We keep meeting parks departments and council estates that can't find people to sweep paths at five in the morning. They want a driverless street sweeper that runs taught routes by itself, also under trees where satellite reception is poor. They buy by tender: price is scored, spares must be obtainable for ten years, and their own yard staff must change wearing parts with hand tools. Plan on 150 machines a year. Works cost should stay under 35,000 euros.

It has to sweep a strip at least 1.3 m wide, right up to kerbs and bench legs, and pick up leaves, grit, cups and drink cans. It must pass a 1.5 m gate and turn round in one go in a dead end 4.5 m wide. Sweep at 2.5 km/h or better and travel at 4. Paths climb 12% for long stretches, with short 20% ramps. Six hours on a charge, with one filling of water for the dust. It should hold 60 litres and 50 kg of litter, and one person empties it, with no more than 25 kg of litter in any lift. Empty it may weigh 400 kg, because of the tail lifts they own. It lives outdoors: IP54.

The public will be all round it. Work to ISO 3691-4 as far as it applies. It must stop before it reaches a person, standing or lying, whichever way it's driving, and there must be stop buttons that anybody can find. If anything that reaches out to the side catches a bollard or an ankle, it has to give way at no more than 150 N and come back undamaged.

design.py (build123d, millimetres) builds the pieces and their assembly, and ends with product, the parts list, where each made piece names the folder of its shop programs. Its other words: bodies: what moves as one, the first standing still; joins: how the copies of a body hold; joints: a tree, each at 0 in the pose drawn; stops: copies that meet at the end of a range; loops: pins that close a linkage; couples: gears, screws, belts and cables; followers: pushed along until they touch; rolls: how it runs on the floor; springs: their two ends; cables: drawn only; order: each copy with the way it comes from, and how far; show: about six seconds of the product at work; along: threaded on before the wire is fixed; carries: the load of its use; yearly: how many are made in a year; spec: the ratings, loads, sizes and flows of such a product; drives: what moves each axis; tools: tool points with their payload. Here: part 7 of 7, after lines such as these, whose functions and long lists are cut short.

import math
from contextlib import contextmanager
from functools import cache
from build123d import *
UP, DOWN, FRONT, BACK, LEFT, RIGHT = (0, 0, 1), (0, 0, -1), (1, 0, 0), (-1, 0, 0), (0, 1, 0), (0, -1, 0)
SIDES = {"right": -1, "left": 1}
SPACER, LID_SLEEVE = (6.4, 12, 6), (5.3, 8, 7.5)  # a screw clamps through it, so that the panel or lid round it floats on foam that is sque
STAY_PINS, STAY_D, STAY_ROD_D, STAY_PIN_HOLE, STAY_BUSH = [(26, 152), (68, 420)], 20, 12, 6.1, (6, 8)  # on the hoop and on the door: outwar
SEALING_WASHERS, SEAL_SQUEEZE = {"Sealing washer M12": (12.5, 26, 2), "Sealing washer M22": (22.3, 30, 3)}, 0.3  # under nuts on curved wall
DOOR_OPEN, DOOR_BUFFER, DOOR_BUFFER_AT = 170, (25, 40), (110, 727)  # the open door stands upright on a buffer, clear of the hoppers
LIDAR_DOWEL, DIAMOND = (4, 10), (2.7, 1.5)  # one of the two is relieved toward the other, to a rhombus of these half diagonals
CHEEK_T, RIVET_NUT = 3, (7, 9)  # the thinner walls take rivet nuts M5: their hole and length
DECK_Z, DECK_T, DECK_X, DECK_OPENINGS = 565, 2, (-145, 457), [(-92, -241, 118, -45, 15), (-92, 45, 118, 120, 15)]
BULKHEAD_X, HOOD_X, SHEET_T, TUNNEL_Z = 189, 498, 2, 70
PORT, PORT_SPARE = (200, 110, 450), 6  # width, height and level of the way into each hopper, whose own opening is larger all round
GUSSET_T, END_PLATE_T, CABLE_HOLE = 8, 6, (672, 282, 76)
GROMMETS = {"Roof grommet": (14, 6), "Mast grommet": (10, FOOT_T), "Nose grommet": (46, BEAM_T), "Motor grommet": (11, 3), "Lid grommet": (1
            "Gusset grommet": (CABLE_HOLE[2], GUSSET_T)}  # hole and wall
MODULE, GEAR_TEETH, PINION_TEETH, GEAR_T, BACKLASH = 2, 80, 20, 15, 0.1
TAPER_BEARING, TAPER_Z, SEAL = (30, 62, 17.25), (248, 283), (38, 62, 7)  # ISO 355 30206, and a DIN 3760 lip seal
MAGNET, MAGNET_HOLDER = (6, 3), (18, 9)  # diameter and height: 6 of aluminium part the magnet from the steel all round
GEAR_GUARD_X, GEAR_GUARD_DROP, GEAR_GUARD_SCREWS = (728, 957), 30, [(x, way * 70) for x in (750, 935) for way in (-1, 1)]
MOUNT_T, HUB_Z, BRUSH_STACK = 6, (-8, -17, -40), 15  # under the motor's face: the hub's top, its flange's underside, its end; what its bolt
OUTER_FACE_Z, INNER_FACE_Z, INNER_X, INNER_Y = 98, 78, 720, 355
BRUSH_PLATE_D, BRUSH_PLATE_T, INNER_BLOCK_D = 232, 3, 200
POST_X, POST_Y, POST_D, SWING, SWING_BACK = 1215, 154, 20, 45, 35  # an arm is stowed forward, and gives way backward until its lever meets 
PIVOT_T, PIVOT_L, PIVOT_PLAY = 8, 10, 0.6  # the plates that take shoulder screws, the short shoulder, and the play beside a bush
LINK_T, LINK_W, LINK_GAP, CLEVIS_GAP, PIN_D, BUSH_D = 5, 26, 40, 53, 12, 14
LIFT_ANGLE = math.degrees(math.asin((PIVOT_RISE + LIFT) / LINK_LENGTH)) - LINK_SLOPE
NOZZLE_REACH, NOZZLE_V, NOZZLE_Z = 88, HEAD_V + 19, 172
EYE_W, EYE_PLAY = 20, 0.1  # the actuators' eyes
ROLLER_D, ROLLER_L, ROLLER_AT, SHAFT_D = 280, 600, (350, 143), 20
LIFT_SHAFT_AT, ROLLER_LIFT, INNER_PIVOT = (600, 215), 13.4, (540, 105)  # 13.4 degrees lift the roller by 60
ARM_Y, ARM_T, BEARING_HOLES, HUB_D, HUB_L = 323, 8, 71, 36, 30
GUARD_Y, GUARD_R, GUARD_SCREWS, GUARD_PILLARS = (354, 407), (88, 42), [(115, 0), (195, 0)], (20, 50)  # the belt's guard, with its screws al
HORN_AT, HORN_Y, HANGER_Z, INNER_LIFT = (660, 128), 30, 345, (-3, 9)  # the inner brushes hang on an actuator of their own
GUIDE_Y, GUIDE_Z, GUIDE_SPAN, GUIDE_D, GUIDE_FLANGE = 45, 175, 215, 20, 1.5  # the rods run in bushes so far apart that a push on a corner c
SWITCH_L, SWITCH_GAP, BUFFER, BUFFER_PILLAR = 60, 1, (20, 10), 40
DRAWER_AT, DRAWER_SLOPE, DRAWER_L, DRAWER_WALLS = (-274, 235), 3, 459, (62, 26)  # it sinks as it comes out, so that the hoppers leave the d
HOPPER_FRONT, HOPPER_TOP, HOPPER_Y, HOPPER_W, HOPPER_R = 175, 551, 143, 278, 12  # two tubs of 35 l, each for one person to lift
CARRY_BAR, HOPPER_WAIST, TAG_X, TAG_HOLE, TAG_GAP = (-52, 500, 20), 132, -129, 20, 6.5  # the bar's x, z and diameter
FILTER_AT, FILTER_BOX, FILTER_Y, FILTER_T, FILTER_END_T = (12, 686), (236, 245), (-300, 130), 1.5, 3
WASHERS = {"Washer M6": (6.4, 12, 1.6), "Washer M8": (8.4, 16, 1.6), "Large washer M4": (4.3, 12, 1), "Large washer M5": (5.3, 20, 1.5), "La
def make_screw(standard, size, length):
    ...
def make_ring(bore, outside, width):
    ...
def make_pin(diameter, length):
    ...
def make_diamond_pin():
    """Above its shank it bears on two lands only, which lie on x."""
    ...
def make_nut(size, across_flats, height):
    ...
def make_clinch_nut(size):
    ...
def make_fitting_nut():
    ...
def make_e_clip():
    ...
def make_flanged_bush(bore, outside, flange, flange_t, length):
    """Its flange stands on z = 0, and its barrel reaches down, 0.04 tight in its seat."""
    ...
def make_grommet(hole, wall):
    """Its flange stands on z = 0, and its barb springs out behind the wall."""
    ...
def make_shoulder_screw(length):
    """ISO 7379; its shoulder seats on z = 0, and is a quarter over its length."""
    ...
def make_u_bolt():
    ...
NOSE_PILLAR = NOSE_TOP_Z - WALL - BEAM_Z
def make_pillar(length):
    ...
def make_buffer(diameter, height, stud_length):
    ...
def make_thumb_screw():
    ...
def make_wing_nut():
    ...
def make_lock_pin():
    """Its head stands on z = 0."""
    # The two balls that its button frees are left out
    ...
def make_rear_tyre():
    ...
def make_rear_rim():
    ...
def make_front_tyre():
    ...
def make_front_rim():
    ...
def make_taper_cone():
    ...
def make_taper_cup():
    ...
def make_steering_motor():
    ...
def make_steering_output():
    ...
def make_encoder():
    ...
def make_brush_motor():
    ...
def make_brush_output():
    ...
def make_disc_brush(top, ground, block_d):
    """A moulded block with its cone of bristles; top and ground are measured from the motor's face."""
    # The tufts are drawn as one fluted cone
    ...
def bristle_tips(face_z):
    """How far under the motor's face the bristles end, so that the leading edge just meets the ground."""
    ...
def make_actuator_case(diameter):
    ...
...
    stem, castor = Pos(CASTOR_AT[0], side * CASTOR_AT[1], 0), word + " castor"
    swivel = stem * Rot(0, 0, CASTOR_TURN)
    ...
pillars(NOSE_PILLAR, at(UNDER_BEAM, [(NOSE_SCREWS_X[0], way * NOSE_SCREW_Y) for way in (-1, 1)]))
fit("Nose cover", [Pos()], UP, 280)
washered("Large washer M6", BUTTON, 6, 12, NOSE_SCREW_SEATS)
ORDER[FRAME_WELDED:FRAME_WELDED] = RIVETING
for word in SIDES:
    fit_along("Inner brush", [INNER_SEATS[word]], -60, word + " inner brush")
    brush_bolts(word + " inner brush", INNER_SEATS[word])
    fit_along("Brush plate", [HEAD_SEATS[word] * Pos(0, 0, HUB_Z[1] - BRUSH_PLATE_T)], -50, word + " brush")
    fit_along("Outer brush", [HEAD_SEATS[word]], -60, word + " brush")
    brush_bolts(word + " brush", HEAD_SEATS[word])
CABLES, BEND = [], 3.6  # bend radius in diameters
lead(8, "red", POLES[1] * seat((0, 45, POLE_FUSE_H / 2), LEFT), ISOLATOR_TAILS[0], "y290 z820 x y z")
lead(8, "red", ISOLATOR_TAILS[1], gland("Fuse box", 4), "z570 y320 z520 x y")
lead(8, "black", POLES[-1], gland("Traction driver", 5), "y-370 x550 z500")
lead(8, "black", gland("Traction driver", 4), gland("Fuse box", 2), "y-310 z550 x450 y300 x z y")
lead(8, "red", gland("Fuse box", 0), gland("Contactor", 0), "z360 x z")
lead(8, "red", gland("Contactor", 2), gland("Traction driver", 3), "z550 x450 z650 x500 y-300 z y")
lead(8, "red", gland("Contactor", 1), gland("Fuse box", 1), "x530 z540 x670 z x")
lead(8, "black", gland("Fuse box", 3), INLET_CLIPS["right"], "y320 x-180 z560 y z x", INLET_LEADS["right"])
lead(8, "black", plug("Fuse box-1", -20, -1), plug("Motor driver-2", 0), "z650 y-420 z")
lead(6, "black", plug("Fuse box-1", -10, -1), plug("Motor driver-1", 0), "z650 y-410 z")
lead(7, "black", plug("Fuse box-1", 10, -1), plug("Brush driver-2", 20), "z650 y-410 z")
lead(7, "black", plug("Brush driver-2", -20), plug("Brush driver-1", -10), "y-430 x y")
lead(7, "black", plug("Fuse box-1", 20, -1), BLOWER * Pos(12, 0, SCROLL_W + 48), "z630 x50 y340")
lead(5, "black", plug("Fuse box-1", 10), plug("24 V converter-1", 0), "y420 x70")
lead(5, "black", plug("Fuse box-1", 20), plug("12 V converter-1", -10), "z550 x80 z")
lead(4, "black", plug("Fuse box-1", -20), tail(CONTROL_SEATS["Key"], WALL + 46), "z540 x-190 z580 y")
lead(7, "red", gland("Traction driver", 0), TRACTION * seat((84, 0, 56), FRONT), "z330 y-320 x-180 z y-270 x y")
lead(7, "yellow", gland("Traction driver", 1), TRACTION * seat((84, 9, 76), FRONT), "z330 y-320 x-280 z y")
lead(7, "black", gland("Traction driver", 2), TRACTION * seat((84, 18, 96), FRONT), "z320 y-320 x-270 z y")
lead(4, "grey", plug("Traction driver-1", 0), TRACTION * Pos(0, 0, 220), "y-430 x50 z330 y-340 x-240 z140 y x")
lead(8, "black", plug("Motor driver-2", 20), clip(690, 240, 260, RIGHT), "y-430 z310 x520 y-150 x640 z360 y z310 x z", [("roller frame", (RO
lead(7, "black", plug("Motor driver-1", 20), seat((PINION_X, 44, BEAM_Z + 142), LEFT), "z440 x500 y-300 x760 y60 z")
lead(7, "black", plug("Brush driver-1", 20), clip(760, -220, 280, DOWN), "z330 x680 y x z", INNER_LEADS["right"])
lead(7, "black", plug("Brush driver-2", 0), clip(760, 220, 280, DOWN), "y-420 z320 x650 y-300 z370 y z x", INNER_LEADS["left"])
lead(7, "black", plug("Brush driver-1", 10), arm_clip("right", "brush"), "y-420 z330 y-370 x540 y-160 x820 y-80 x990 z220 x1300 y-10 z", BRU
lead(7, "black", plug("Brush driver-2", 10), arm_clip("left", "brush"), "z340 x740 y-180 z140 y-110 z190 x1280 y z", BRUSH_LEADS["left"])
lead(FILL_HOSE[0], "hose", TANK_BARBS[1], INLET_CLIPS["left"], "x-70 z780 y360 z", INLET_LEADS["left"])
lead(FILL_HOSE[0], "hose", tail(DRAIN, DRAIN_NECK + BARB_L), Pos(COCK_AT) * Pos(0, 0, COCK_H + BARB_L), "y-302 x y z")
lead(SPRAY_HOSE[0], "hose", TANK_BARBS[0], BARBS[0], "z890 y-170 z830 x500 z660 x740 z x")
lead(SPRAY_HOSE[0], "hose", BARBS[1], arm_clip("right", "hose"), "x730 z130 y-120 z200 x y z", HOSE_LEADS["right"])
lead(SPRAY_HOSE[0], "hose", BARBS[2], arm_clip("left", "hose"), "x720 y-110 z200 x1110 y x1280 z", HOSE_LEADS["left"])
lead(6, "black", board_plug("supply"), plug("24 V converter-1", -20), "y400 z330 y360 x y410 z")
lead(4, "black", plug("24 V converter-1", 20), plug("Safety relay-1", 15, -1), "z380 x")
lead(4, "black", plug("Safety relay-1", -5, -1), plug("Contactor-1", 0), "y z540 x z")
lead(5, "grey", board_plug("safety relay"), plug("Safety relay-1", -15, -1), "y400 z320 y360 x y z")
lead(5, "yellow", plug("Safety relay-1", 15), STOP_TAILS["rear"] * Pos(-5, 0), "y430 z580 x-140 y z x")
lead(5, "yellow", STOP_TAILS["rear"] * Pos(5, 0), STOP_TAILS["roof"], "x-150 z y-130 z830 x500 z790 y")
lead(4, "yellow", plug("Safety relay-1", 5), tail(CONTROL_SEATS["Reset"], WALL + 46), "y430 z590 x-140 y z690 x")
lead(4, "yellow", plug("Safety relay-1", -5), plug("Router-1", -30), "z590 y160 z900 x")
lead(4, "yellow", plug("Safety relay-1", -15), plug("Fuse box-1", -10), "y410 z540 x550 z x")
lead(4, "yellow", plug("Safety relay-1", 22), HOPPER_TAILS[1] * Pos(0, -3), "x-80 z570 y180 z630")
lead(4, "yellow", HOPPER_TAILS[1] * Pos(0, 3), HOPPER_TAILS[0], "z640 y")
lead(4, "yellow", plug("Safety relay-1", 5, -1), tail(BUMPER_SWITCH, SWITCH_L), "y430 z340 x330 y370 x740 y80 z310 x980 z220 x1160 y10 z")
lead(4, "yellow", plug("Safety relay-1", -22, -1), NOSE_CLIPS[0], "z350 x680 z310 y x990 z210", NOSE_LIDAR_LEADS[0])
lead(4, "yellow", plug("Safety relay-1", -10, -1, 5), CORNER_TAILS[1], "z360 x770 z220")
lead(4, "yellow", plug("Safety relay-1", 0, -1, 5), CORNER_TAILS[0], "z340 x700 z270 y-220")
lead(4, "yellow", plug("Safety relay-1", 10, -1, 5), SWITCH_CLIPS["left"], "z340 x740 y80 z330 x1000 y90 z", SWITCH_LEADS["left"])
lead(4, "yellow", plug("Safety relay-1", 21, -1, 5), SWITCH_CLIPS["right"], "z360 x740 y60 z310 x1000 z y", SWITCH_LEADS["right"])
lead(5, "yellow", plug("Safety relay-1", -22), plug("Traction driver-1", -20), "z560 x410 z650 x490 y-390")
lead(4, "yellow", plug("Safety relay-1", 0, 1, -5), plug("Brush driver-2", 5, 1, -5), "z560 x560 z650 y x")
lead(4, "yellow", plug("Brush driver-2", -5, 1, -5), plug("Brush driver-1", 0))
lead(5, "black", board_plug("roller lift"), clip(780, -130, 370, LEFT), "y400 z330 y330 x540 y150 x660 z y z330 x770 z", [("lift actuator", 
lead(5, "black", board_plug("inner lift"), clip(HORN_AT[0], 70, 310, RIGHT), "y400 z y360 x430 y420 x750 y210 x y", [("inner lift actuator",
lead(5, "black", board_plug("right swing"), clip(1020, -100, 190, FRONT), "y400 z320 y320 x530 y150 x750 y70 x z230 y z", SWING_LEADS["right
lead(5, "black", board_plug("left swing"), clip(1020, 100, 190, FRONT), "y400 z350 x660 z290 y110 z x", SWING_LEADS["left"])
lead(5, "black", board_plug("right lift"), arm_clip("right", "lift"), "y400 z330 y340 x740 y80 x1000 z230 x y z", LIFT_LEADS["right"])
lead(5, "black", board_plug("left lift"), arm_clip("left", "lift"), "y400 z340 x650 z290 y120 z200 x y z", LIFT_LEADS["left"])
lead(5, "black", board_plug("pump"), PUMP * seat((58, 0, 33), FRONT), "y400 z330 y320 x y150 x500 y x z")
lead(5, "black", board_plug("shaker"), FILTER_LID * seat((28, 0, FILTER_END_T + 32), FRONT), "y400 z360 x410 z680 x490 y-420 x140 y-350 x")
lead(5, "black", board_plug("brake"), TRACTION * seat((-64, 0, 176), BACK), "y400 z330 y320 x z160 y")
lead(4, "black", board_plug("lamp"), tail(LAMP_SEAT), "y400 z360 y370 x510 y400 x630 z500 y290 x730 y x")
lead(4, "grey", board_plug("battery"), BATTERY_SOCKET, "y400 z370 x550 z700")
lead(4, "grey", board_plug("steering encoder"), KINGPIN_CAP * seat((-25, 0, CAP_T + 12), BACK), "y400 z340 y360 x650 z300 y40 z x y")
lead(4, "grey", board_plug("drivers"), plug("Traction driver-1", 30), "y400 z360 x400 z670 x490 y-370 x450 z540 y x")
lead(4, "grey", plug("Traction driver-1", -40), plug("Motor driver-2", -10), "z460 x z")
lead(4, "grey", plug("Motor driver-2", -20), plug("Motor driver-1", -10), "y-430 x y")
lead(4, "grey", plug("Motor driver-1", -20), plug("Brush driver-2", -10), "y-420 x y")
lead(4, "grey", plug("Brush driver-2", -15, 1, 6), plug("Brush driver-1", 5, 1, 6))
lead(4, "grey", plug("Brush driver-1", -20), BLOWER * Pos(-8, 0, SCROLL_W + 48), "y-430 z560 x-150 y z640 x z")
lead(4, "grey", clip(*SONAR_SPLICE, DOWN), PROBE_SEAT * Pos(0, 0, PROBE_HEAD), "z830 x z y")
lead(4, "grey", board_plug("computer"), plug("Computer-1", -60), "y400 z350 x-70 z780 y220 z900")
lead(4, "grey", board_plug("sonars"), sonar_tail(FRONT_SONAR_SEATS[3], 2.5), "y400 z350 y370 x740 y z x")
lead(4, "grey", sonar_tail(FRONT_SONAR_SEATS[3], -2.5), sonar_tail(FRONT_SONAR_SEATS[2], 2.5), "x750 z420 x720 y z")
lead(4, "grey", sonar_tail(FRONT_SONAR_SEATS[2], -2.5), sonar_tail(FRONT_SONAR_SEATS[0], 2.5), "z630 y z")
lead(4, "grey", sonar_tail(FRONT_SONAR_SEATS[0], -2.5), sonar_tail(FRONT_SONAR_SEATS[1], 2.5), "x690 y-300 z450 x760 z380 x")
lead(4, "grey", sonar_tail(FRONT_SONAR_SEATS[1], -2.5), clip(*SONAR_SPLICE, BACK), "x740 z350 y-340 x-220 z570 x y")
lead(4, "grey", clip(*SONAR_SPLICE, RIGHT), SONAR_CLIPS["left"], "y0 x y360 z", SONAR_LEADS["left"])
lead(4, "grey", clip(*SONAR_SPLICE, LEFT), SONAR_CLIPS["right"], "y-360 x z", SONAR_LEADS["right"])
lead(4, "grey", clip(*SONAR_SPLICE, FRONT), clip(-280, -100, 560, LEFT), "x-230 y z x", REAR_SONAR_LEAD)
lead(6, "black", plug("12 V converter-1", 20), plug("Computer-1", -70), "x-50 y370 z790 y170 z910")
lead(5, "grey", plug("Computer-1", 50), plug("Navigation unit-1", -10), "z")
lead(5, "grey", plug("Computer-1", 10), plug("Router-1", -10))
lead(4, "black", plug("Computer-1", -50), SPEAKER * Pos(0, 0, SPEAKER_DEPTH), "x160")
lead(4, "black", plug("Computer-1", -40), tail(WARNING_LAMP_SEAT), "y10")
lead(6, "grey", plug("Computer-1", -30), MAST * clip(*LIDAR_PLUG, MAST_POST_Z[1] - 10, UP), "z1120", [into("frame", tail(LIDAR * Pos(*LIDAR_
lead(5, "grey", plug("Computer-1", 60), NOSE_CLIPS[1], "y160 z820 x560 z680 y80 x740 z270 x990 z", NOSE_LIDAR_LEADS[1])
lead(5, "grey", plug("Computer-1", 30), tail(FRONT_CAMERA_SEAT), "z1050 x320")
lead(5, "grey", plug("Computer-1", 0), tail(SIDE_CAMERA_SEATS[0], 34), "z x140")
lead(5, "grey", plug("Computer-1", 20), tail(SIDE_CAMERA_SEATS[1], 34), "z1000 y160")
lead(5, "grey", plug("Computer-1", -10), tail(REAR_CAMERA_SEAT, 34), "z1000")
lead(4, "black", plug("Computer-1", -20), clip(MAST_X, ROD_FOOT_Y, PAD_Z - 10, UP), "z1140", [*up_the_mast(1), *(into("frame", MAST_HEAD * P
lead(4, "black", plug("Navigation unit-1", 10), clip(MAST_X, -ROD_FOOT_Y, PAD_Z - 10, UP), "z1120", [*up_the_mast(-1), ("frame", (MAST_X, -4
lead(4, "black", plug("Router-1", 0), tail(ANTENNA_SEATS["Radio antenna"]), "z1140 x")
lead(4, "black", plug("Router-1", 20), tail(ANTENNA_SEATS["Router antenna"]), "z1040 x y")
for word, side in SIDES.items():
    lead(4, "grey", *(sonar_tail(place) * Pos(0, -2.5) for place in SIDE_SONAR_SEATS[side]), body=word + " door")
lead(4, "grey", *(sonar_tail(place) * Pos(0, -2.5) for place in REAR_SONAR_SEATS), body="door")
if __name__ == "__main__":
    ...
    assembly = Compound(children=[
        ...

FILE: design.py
        *[place * make_pin(50, 20) for place in PLACES["Traction encoder"]],  # Traction encoder
        *[place * make_u_bolt() for place in PLACES["U-bolt"]],  # U-bolt
        *[place * make_rear_tyre() for place in PLACES["Rear tyre"]],  # Rear tyre
        *[place * make_rear_rim() for place in PLACES["Rear rim"]],  # Rear rim
        *[place * make_front_tyre() for place in PLACES["Front tyre"]],  # Front tyre
        *[place * make_front_rim() for place in PLACES["Front rim"]],  # Front rim
        *[place * make_ring(SHAFT_D, 28.6, 14) for place in PLACES["Wheel bearing inner"]],  # Wheel bearing inner
        *[place * make_ring(28.7, 47, 14) for place in PLACES["Wheel bearing outer"]],  # Wheel bearing outer
        *[place * make_taper_cone() for place in PLACES["Taper cone"]],  # Taper cone
        *[place * make_taper_cup() for place in PLACES["Taper cup"]],  # Taper cup
        *[place * make_ring(*SEAL) for place in PLACES["Kingpin seal"]],  # Kingpin seal
        *[place * make_ring(30, 45, 7) for place in PLACES["Kingpin nut"]],  # Kingpin nut
        *[place * make_pin(*MAGNET) for place in PLACES["Encoder magnet"]],  # Encoder magnet
        *[place * make_encoder() for place in PLACES["Steering encoder"]],  # Steering encoder
        *[place * make_steering_motor() for place in PLACES["Steering motor"]],  # Steering motor
        *[place * make_steering_output() for place in PLACES["Steering output"]],  # Steering output
        *[place * make_brush_motor() for place in PLACES["Brush motor"]],  # Brush motor
        *[place * make_brush_output() for place in PLACES["Brush output"]],  # Brush output
        *[place * make_disc_brush(HUB_Z[1] - BRUSH_PLATE_T, bristle_tips(OUTER_FACE_Z), BRUSH_PLATE_D) for place in PLACES["Outer brush"]],  # Outer brush
        *[place * make_disc_brush(HUB_Z[1], bristle_tips(INNER_FACE_Z), INNER_BLOCK_D) for place in PLACES["Inner brush"]],  # Inner brush
        *[place * make_actuator_case(36) for place in PLACES["Arm actuator"]],  # Arm actuator
        *[place * make_actuator_rod() for place in PLACES["Arm actuator rod"]],  # Arm actuator rod
        *[place * make_actuator_case(46) for place in PLACES["Lift actuator"]],  # Lift actuator
        *[place * make_actuator_rod() for place in PLACES["Lift actuator rod"]],  # Lift actuator rod
        *[place * make_arm_spring("Swing spring") for place in PLACES["Swing spring"]],  # Swing spring
        *[place * make_arm_spring("Relief spring") for place in PLACES["Relief spring"]],  # Relief spring
        *[place * make_castor_bracket() for place in PLACES["Castor bracket"]],  # Castor bracket
        *[place * make_castor_fork() for place in PLACES["Castor fork"]],  # Castor fork
        *[place * make_castor_wheel() for place in PLACES["Castor wheel"]],  # Castor wheel
        *[place * make_buffer(*BUFFER, 10) for place in PLACES["Buffer"]],  # Buffer
        *[place * make_buffer(*DOOR_BUFFER, 15) for place in PLACES["Door buffer"]],  # Door buffer
        *[place * make_flanged_bush(GUIDE_D + 0.15, GUIDE_D + 3, 30, GUIDE_FLANGE, END_PLATE_T) for place in PLACES["Guide bush"]],  # Guide bush
        *[place * make_ring(PIN_D, BUSH_D, EYE_W) for place in PLACES["Eye bush"]],  # Eye bush
        *[place * make_lock_pin() for place in PLACES["Lock pin"]],  # Lock pin
        *[place * make_thumb_screw() for place in PLACES["Thumb screw"]],  # Thumb screw
        *[place * make_flanged_bush(POST_D, POST_D + 3, 30, 1.5, 15) for place in PLACES["Post bush"]],  # Post bush
        *[place * make_flanged_bush(PIN_D, BUSH_D, 20, 1, LINK_T) for place in PLACES["Link bush"]],  # Link bush
        *[place * make_flanged_bush(PIN_D, BUSH_D, 20, 1, PIVOT_T) for place in PLACES["Pivot bush"]],  # Pivot bush
        *[place * make_shoulder_screw(PIVOT_L) for place in PLACES["Shoulder screw 10"]],  # Shoulder screw 10
        *[place * make_shoulder_screw(EYE_W) for place in PLACES["Shoulder screw 20"]],  # Shoulder screw 20
        *[place * make_flange_bearing() for place in PLACES["Flange bearing"]],  # Flange bearing
        *[place * make_bearing_insert() for place in PLACES["Bearing insert"]],  # Bearing insert
        *[place * make_roller() for place in PLACES["Roller"]],  # Roller
        *[place * make_roller_motor() for place in PLACES["Roller motor"]],  # Roller motor
        *[place * make_roller_output() for place in PLACES["Roller output"]],  # Roller output
        *[place * make_motor_pulley() for place in PLACES["Motor pulley"]],  # Motor pulley
        *[place * make_roller_pulley() for place in PLACES["Roller pulley"]],  # Roller pulley

        *[place * make_belt() for place in PLACES["Belt"]],  # Belt
        *[place * make_pin(6, HUB_D) for place in PLACES["Hub pin"]],  # Hub pin
        *[place * make_pin(6, 70) for place in PLACES["Roller pin"]],  # Roller pin
        *[place * make_pin(8, 24) for place in PLACES["Stop dowel"]],  # Stop dowel
        *[place * make_pin(*LIDAR_DOWEL) for place in PLACES["Lidar dowel"]],  # Lidar dowel
        *[place * make_diamond_pin() for place in PLACES["Diamond pin"]],  # Diamond pin
        *[place * make_e_clip() for place in PLACES["E-clip"]],  # E-clip
        *[place * make_ring(*WASHERS["Large washer M4"]) for place in PLACES["Large washer M4"]],  # Large washer M4
        *[place * make_ring(*WASHERS["Large washer M5"]) for place in PLACES["Large washer M5"]],  # Large washer M5
        *[place * make_ring(*WASHERS["Large washer M8"]) for place in PLACES["Large washer M8"]],  # Large washer M8
        *[place * make_ring(*WASHERS["Washer M6"]) for place in PLACES["Washer M6"]],  # Washer M6
        *[place * make_ring(*WASHERS["Washer M8"]) for place in PLACES["Washer M8"]],  # Washer M8
        *[place * make_nut(5, 8, 6.2) for place in PLACES["Lock nut M5"]],  # Lock nut M5
        *[place * make_nut(8, 13, 9.2) for place in PLACES["Lock nut M8"]],  # Lock nut M8
        *[place * make_nut(10, 16, 11.4) for place in PLACES["Lock nut M10"]],  # Lock nut M10
        *[place * make_clinch_nut(4) for place in PLACES["Clinch nut M4"]],  # Clinch nut M4
        *[place * make_clinch_nut(5) for place in PLACES["Clinch nut M5"]],  # Clinch nut M5
        *[place * make_clinch_nut(6) for place in PLACES["Clinch nut M6"]],  # Clinch nut M6
        *[place * make_pin(5, 12) for place in PLACES["Stud M5x12"]],  # Stud M5x12
        *[place * make_pin(5, 15) for place in PLACES["Stud M5x15"]],  # Stud M5x15
        *[place * make_pin(5, 25) for place in PLACES["Stud M5x25"]],  # Stud M5x25
        *[place * make_wing_nut() for place in PLACES["Wing nut"]],  # Wing nut
        *[place * make_nut(6, 10, 5.2) for place in PLACES["Nut M6"]],  # Nut M6
        *[place * make_ring(*SPACER) for place in PLACES["Spacer"]],  # Spacer
        *[place * make_ring(*LID_SLEEVE) for place in PLACES["Lid sleeve"]],  # Lid sleeve
        *[place * make_nut(10, 16, 5) for place in PLACES["Thin nut M10"]],  # Thin nut M10
        *[place * make_nut(12, 18, 6) for place in PLACES["Thin nut M12"]],  # Thin nut M12
        *[place * make_fitting_nut() for place in PLACES["Fitting nut"]],  # Fitting nut
        *[place * make_ring(*SEALING_WASHERS["Sealing washer M12"]) for place in PLACES["Sealing washer M12"]],  # Sealing washer M12
        *[place * make_ring(*SEALING_WASHERS["Sealing washer M22"]) for place in PLACES["Sealing washer M22"]],  # Sealing washer M22
        *[place * make_grommet(*GROMMETS["Roof grommet"]) for place in PLACES["Roof grommet"]],  # Roof grommet
        *[place * make_grommet(*GROMMETS["Mast grommet"]) for place in PLACES["Mast grommet"]],  # Mast grommet
        *[place * make_grommet(*GROMMETS["Nose grommet"]) for place in PLACES["Nose grommet"]],  # Nose grommet
        *[place * make_grommet(*GROMMETS["Motor grommet"]) for place in PLACES["Motor grommet"]],  # Motor grommet
        *[place * make_grommet(*GROMMETS["Lid grommet"]) for place in PLACES["Lid grommet"]],  # Lid grommet
        *[place * make_grommet(*GROMMETS["Gusset grommet"]) for place in PLACES["Gusset grommet"]],  # Gusset grommet
        *[place * make_ring(*WASHERS["Large washer M6"]) for place in PLACES["Large washer M6"]],  # Large washer M6
        *[place * make_nut(20, 26, 4) for place in PLACES["Thin nut M20"]],  # Thin nut M20
        *[place * make_nut(40, 50, 6) for place in PLACES["Thin nut M40"]],  # Thin nut M40
        *[place * make_pillar(NOSE_PILLAR) for place in PLACES["Pillar 20"]],  # Pillar 20
        *[place * make_pillar(GEAR_GUARD_DROP) for place in PLACES["Pillar 30"]],  # Pillar 30
        *[place * make_pillar(BUFFER_PILLAR) for place in PLACES["Pillar 40"]],  # Pillar 40
        *[place * make_pillar(GUARD_PILLARS[1]) for place in PLACES["Pillar 50"]],  # Pillar 50
        *[place * make_blower() for place in PLACES["Blower"]],  # Blower
        *[place * make_impeller() for place in PLACES["Impeller"]],  # Impeller
        *[place * make_filter() for place in PLACES["Filter"]],  # Filter
        *[place * make_shaker() for place in PLACES["Shaker"]],  # Shaker
        *[place * make_pump() for place in PLACES["Pump"]],  # Pump
        *[place * make_tank_plug() for place in PLACES["Tank plug"]],  # Tank plug
        *[place * make_port_plug() for place in PLACES["Port plug"]],  # Port plug
        *[place * make_level_probe() for place in PLACES["Level probe"]],  # Level probe
        *[place * make_drain_outlet() for place in PLACES["Drain outlet"]],  # Drain outlet
        *[place * make_drain_cock() for place in PLACES["Drain cock"]],  # Drain cock
        *[place * make_nozzle() for place in PLACES["Nozzle"]],  # Nozzle
        *[place * make_handle() for place in PLACES["Handle"]],  # Handle
        *[place * make_hinge_leaf() for place in PLACES["Hinge leaf"]],  # Hinge leaf
        *[place * make_hinge_flap() for place in PLACES["Hinge flap"]],  # Hinge flap
        *[place * make_side_hinge_leaf() for place in PLACES["Side hinge leaf"]],  # Side hinge leaf
        *[place * make_side_hinge_wing() for place in PLACES["Side hinge wing"]],  # Side hinge wing
        *[place * make_stay_tube() for place in PLACES["Stay tube"]],  # Stay tube
        *[place * make_stay_rod() for place in PLACES["Stay rod"]],  # Stay rod
        *[place * make_ring(STAY_BUSH[0], STAY_BUSH[1] + 0.04, EYE_W) for place in PLACES["Stay bush"]],  # Stay bush
        *[place * make_lock_body() for place in PLACES["Lock body"]],  # Lock body
        *[place * make_lock_ring() for place in PLACES["Lock ring"]],  # Lock ring
        *[place * make_lock_stud() for place in PLACES["Lock stud"]],  # Lock stud
        *[place * make_door_seal() for place in PLACES["Door seal"]],  # Door seal
        *[place * make_roof_seal() for place in PLACES["Roof seal"]],  # Roof seal
        *[place * make_slide_channel() for place in PLACES["Slide channel"]],  # Slide channel
        *[place * make_slide_middle() for place in PLACES["Slide middle"]],  # Slide middle
        *[place * make_slide_runner() for place in PLACES["Slide runner"]],  # Slide runner
        *[place * make_latch_body() for place in PLACES["Latch body"]],  # Latch body
        *[place * make_latch_knob() for place in PLACES["Latch knob"]],  # Latch knob
        *[place * make_battery() for place in PLACES["Battery"]],  # Battery
        *[place * make_pole_fuse() for place in PLACES["Pole fuse"]],  # Pole fuse
        *[place * make_board_case() for place in PLACES["Board case"]],  # Board case
        *[place * make_board_lid() for place in PLACES["Board lid"]],  # Board lid
        *[place * make_unit("Traction driver") for place in PLACES["Traction driver"]],  # Traction driver
        *[place * make_unit("Motor driver") for place in PLACES["Motor driver"]],  # Motor driver
        *[place * make_unit("Brush driver") for place in PLACES["Brush driver"]],  # Brush driver
        *[place * make_unit("24 V converter") for place in PLACES["24 V converter"]],  # 24 V converter
        *[place * make_unit("12 V converter") for place in PLACES["12 V converter"]],  # 12 V converter
        *[place * make_unit("Safety relay") for place in PLACES["Safety relay"]],  # Safety relay
        *[place * make_unit("Fuse box") for place in PLACES["Fuse box"]],  # Fuse box
        *[place * make_unit("Contactor") for place in PLACES["Contactor"]],  # Contactor
        *[place * make_unit("Computer") for place in PLACES["Computer"]],  # Computer
        *[place * make_unit("Navigation unit") for place in PLACES["Navigation unit"]],  # Navigation unit
        *[place * make_unit("Router") for place in PLACES["Router"]],  # Router
        *[place * make_speaker() for place in PLACES["Speaker"]],  # Speaker
        *[place * make_pin(92, 0.5) for place in PLACES["Vent"]],  # Vent
        *[place * make_warning_lamp() for place in PLACES["Warning lamp"]],  # Warning lamp
        *[place * make_ring(5, *RIVET_NUT) for place in PLACES["Rivet nut"]],  # Rivet nut
        *[place * make_sonar() for place in PLACES["Sonar"]],  # Sonar
        *[place * make_front_camera() for place in PLACES["Front camera"]],  # Front camera
        *[place * make_side_camera() for place in PLACES["Side camera"]],  # Side camera
        *[place * make_dome_camera() for place in PLACES["Dome camera"]],  # Dome camera
        *[place * make_lamp() for place in PLACES["Lamp"]],  # Lamp
        *[place * make_roof_antenna(44, 20) for place in PLACES["Radio antenna"]],  # Radio antenna
        *[place * make_roof_antenna(56, 30) for place in PLACES["Router antenna"]],  # Router antenna
        *[place * make_satellite_antenna() for place in PLACES["Satellite antenna"]],  # Satellite antenna
        *[place * make_roof_lidar() for place in PLACES["Roof lidar"]],  # Roof lidar
        *[place * make_lidar_screw() for place in PLACES["Lidar screw"]],  # Lidar screw
        *[place * make_nose_lidar() for place in PLACES["Nose lidar"]],  # Nose lidar
        *[place * make_nose_lidar() for place in PLACES["Corner lidar"]],  # Corner lidar
        *[place * make_arm_switch() for place in PLACES["Arm switch"]],  # Arm switch
        *[place * make_stop_button() for place in PLACES["Stop button"]],  # Stop button
        *[place * make_stop_contacts() for place in PLACES["Stop contacts"]],  # Stop contacts
        *[place * make_control_head(56, 10) for place in PLACES["Isolator knob"]],  # Isolator knob
        *[place * make_isolator() for place in PLACES["Isolator"]],  # Isolator
        *[place * make_control_head(30, 3) for place in PLACES["Key switch"]],  # Key switch
        *[place * make_stop_contacts() for place in PLACES["Key contacts"]],  # Key contacts
        *[place * make_control_head(30, 0) for place in PLACES["Reset button"]],  # Reset button
        *[place * make_stop_contacts() for place in PLACES["Reset contacts"]],  # Reset contacts
        *[place * make_safety_switch() for place in PLACES["Bumper switch"]],  # Bumper switch
        *[place * make_safety_switch() for place in PLACES["Hopper switch"]],  # Hopper switch
        *[place * make_hopper_tag() for place in PLACES["Hopper tag"]],  # Hopper tag
        *[place * make_flap_socket(1) for place in PLACES["Charge socket"]],  # Charge socket
        *[place * make_flap_socket(-1) for place in PLACES["Water inlet"]],  # Water inlet
        *[place * make_screw(HEX, 10, 16) for place in PLACES["Bolt M10x16"]],  # Bolt M10x16
        *[place * make_screw(CAP, 5, 12) for place in PLACES["Cap screw M5x12"]],  # Cap screw M5x12
        *[place * make_screw(BUTTON, 5, 12) for place in PLACES["Button screw M5x12"]],  # Button screw M5x12
        *[place * make_screw(CAP, 8, 16) for place in PLACES["Cap screw M8x16"]],  # Cap screw M8x16
        *[place * make_screw(BUTTON, 8, 30) for place in PLACES["Button screw M8x30"]],  # Button screw M8x30
        *[place * make_screw(BUTTON, 4, 12) for place in PLACES["Button screw M4x12"]],  # Button screw M4x12
        *[place * make_screw(BUTTON, 4, 8) for place in PLACES["Button screw M4x8"]],  # Button screw M4x8
        *[place * make_screw(BUTTON, 6, 12) for place in PLACES["Button screw M6x12"]],  # Button screw M6x12
        *[place * make_screw(HEX, 10, 25) for place in PLACES["Bolt M10x25"]],  # Bolt M10x25
        *[place * make_screw(BUTTON, 5, 10) for place in PLACES["Button screw M5x10"]],  # Button screw M5x10
        *[place * make_screw(CAP, 6, 20) for place in PLACES["Cap screw M6x20"]],  # Cap screw M6x20
        *[place * make_screw(SET, 5, 6) for place in PLACES["Set screw M5x6"]],  # Set screw M5x6
        *[place * make_screw(CAP, 6, 16) for place in PLACES["Cap screw M6x16"]],  # Cap screw M6x16
        *[place * make_screw(BUTTON, 8, 16) for place in PLACES["Button screw M8x16"]],  # Button screw M8x16
        *[place * make_screw(CAP, 6, 50) for place in PLACES["Cap screw M6x50"]],  # Cap screw M6x50
        *[place * make_screw("TAPPING", 4.2, 19) for place in PLACES["Tapping screw 4.2x19"]],  # Tapping screw 4.2x19
        *[place * make_screw(BUTTON, 5, 16) for place in PLACES["Button screw M5x16"]],  # Button screw M5x16
        *[place * make_screw(CAP, 6, 12) for place in PLACES["Cap screw M6x12"]],  # Cap screw M6x12
        *[place * make_screw(HEX, 8, 30) for place in PLACES["Bolt M8x30"]],  # Bolt M8x30
        *[place * make_screw("ISO7045", 3, 6) for place in PLACES["Pan screw M3x6"]],  # Pan screw M3x6
        *[place * make_screw("ISO7045", 3, 12) for place in PLACES["Pan screw M3x12"]],  # Pan screw M3x12
        *[place * make_screw(BUTTON, 4, 16) for place in PLACES["Button screw M4x16"]],  # Button screw M4x16
        *[place * make_screw("ISO10642", 5, 16) for place in PLACES["Countersunk screw M5x16"]],  # Countersunk screw M5x16
        *[place * make_screw(BUTTON, 4, 30) for place in PLACES["Button screw M4x30"]],  # Button screw M4x30
        *[place * make_screw(SET, 5, 5) for place in PLACES["Set screw M5x5"]],  # Set screw M5x5
        *[place * make_screw(BUTTON, 6, 16) for place in PLACES["Button screw M6x16"]],  # Button screw M6x16
        *[place * make_screw(BUTTON, 5, 8) for place in PLACES["Button screw M5x8"]],  # Button screw M5x8
        *[place * make_screw(BUTTON, 6, 20) for place in PLACES["Button screw M6x20"]],  # Button screw M6x20
        *[place * make_screw(BUTTON, 5, 20) for place in PLACES["Button screw M5x20"]],  # Button screw M5x20
        *[place * make_screw(HEX, 8, 25) for place in PLACES["Bolt M8x25"]],  # Bolt M8x25
    ])

SPIN = {"right brush": 1, "right inner brush": 1, "left brush": -1, "left inner brush": -1, "roller": -3, "fan": 6}  # the discs sweep inward, the roller forward
ARMS_IN = {f"{word} {joint}": angle for word in SIDES for joint, angle in (("swing", SWING), ("lift", round(LIFT_ANGLE, 1)))}


def sweeping(turns, **moves):
    return {**{joint: 360 * turns * way for joint, way in SPIN.items()}, **moves}

product = {
    "name": "Driverless street sweeper",
    "yearly": 150,
    "pieces": PIECES,
    "bodies": BODIES,
    "joins": JOINS,
    "joints": JOINTS,
    "loops": LOOPS,
    "stops": STOPS,
    "couples": [{"follows": "pinion", "drive": "steering", "ratio": -GEAR_TEETH / PINION_TEETH, "between": ["Steering pinion-1", "Steering gear-1"]},
                {"follows": "roller motor", "drive": "roller", "between": ["Motor pulley-1", "Roller pulley-1"], "belt": "Belt-1"}],
    "followers": FOLLOWERS,
    "springs": SPRINGS,
    "rolls": {"along": xyz(FRONT), "wheels": [["right wheel", "Rear tyre-1"], ["left wheel", "Rear tyre-2"], ["front wheel", "Front tyre-1"],
                                              ["right castor wheel", "Castor wheel-1"], ["left castor wheel", "Castor wheel-2"]]},
    "drives": DRIVES,
    # Two full hoppers, and the wet dirt that clings to each outer brush
    "tools": [*({"on": f"Hopper-{k}", "at": [CARRY_BAR[0], place.position.Y, (DRAWER_AT[1] + HOPPER_TOP) / 2], "payload_kg": 25} for k, place in enumerate(HOPPERS, 1)),
              *({"on": f"Outer brush-{k}", "at": xyz(place.position), "payload_kg": 1} for k, place in enumerate(HEAD_SEATS.values(), 1))],
    "cables": CABLES,
    "order": ORDER,
    "carries": [{"on": ["Hopper-1", "Hopper-2"], "newtons": 500}, {"on": ["Tank-1"], "newtons": 500}],
    "show": [{"move": {**ARMS_IN, "roller lift": ROLLER_LIFT, "inner lift": INNER_LIFT[1], "steering": 40}, "seconds": 1.5},
             {"move": {**dict.fromkeys(ARMS_IN, 0), "roller lift": 0, "inner lift": 0, "steering": -30}, "seconds": 1.5},
             {"move": sweeping(1, steering=0), "seconds": 1, "steady": True},
             {"move": sweeping(4, roll=900), "seconds": 3, "steady": True}],
    "spec": {"grams": 350000, "volts": 51.2, "watts": 1000, "run_hours": 6, "ip": 54,
             "flows": [{"of": "air", "bar": 0.02, "in": [BULKHEAD_X + 40, -HOPPER_Y, PORT[2]], "out": [FILTER_AT[0] + 100, -HOPPER_Y, DECK_Z + 20], "bore": 20},
                       {"of": "water", "bar": 3, "in": [NOZZLE_X + NOZZLE_REACH, POST_Y + NOZZLE_V, NOZZLE_Z + 18], "out": [NOZZLE_X + NOZZLE_REACH, POST_Y + NOZZLE_V, NOZZLE_Z - 22], "bore": 2}]},
}
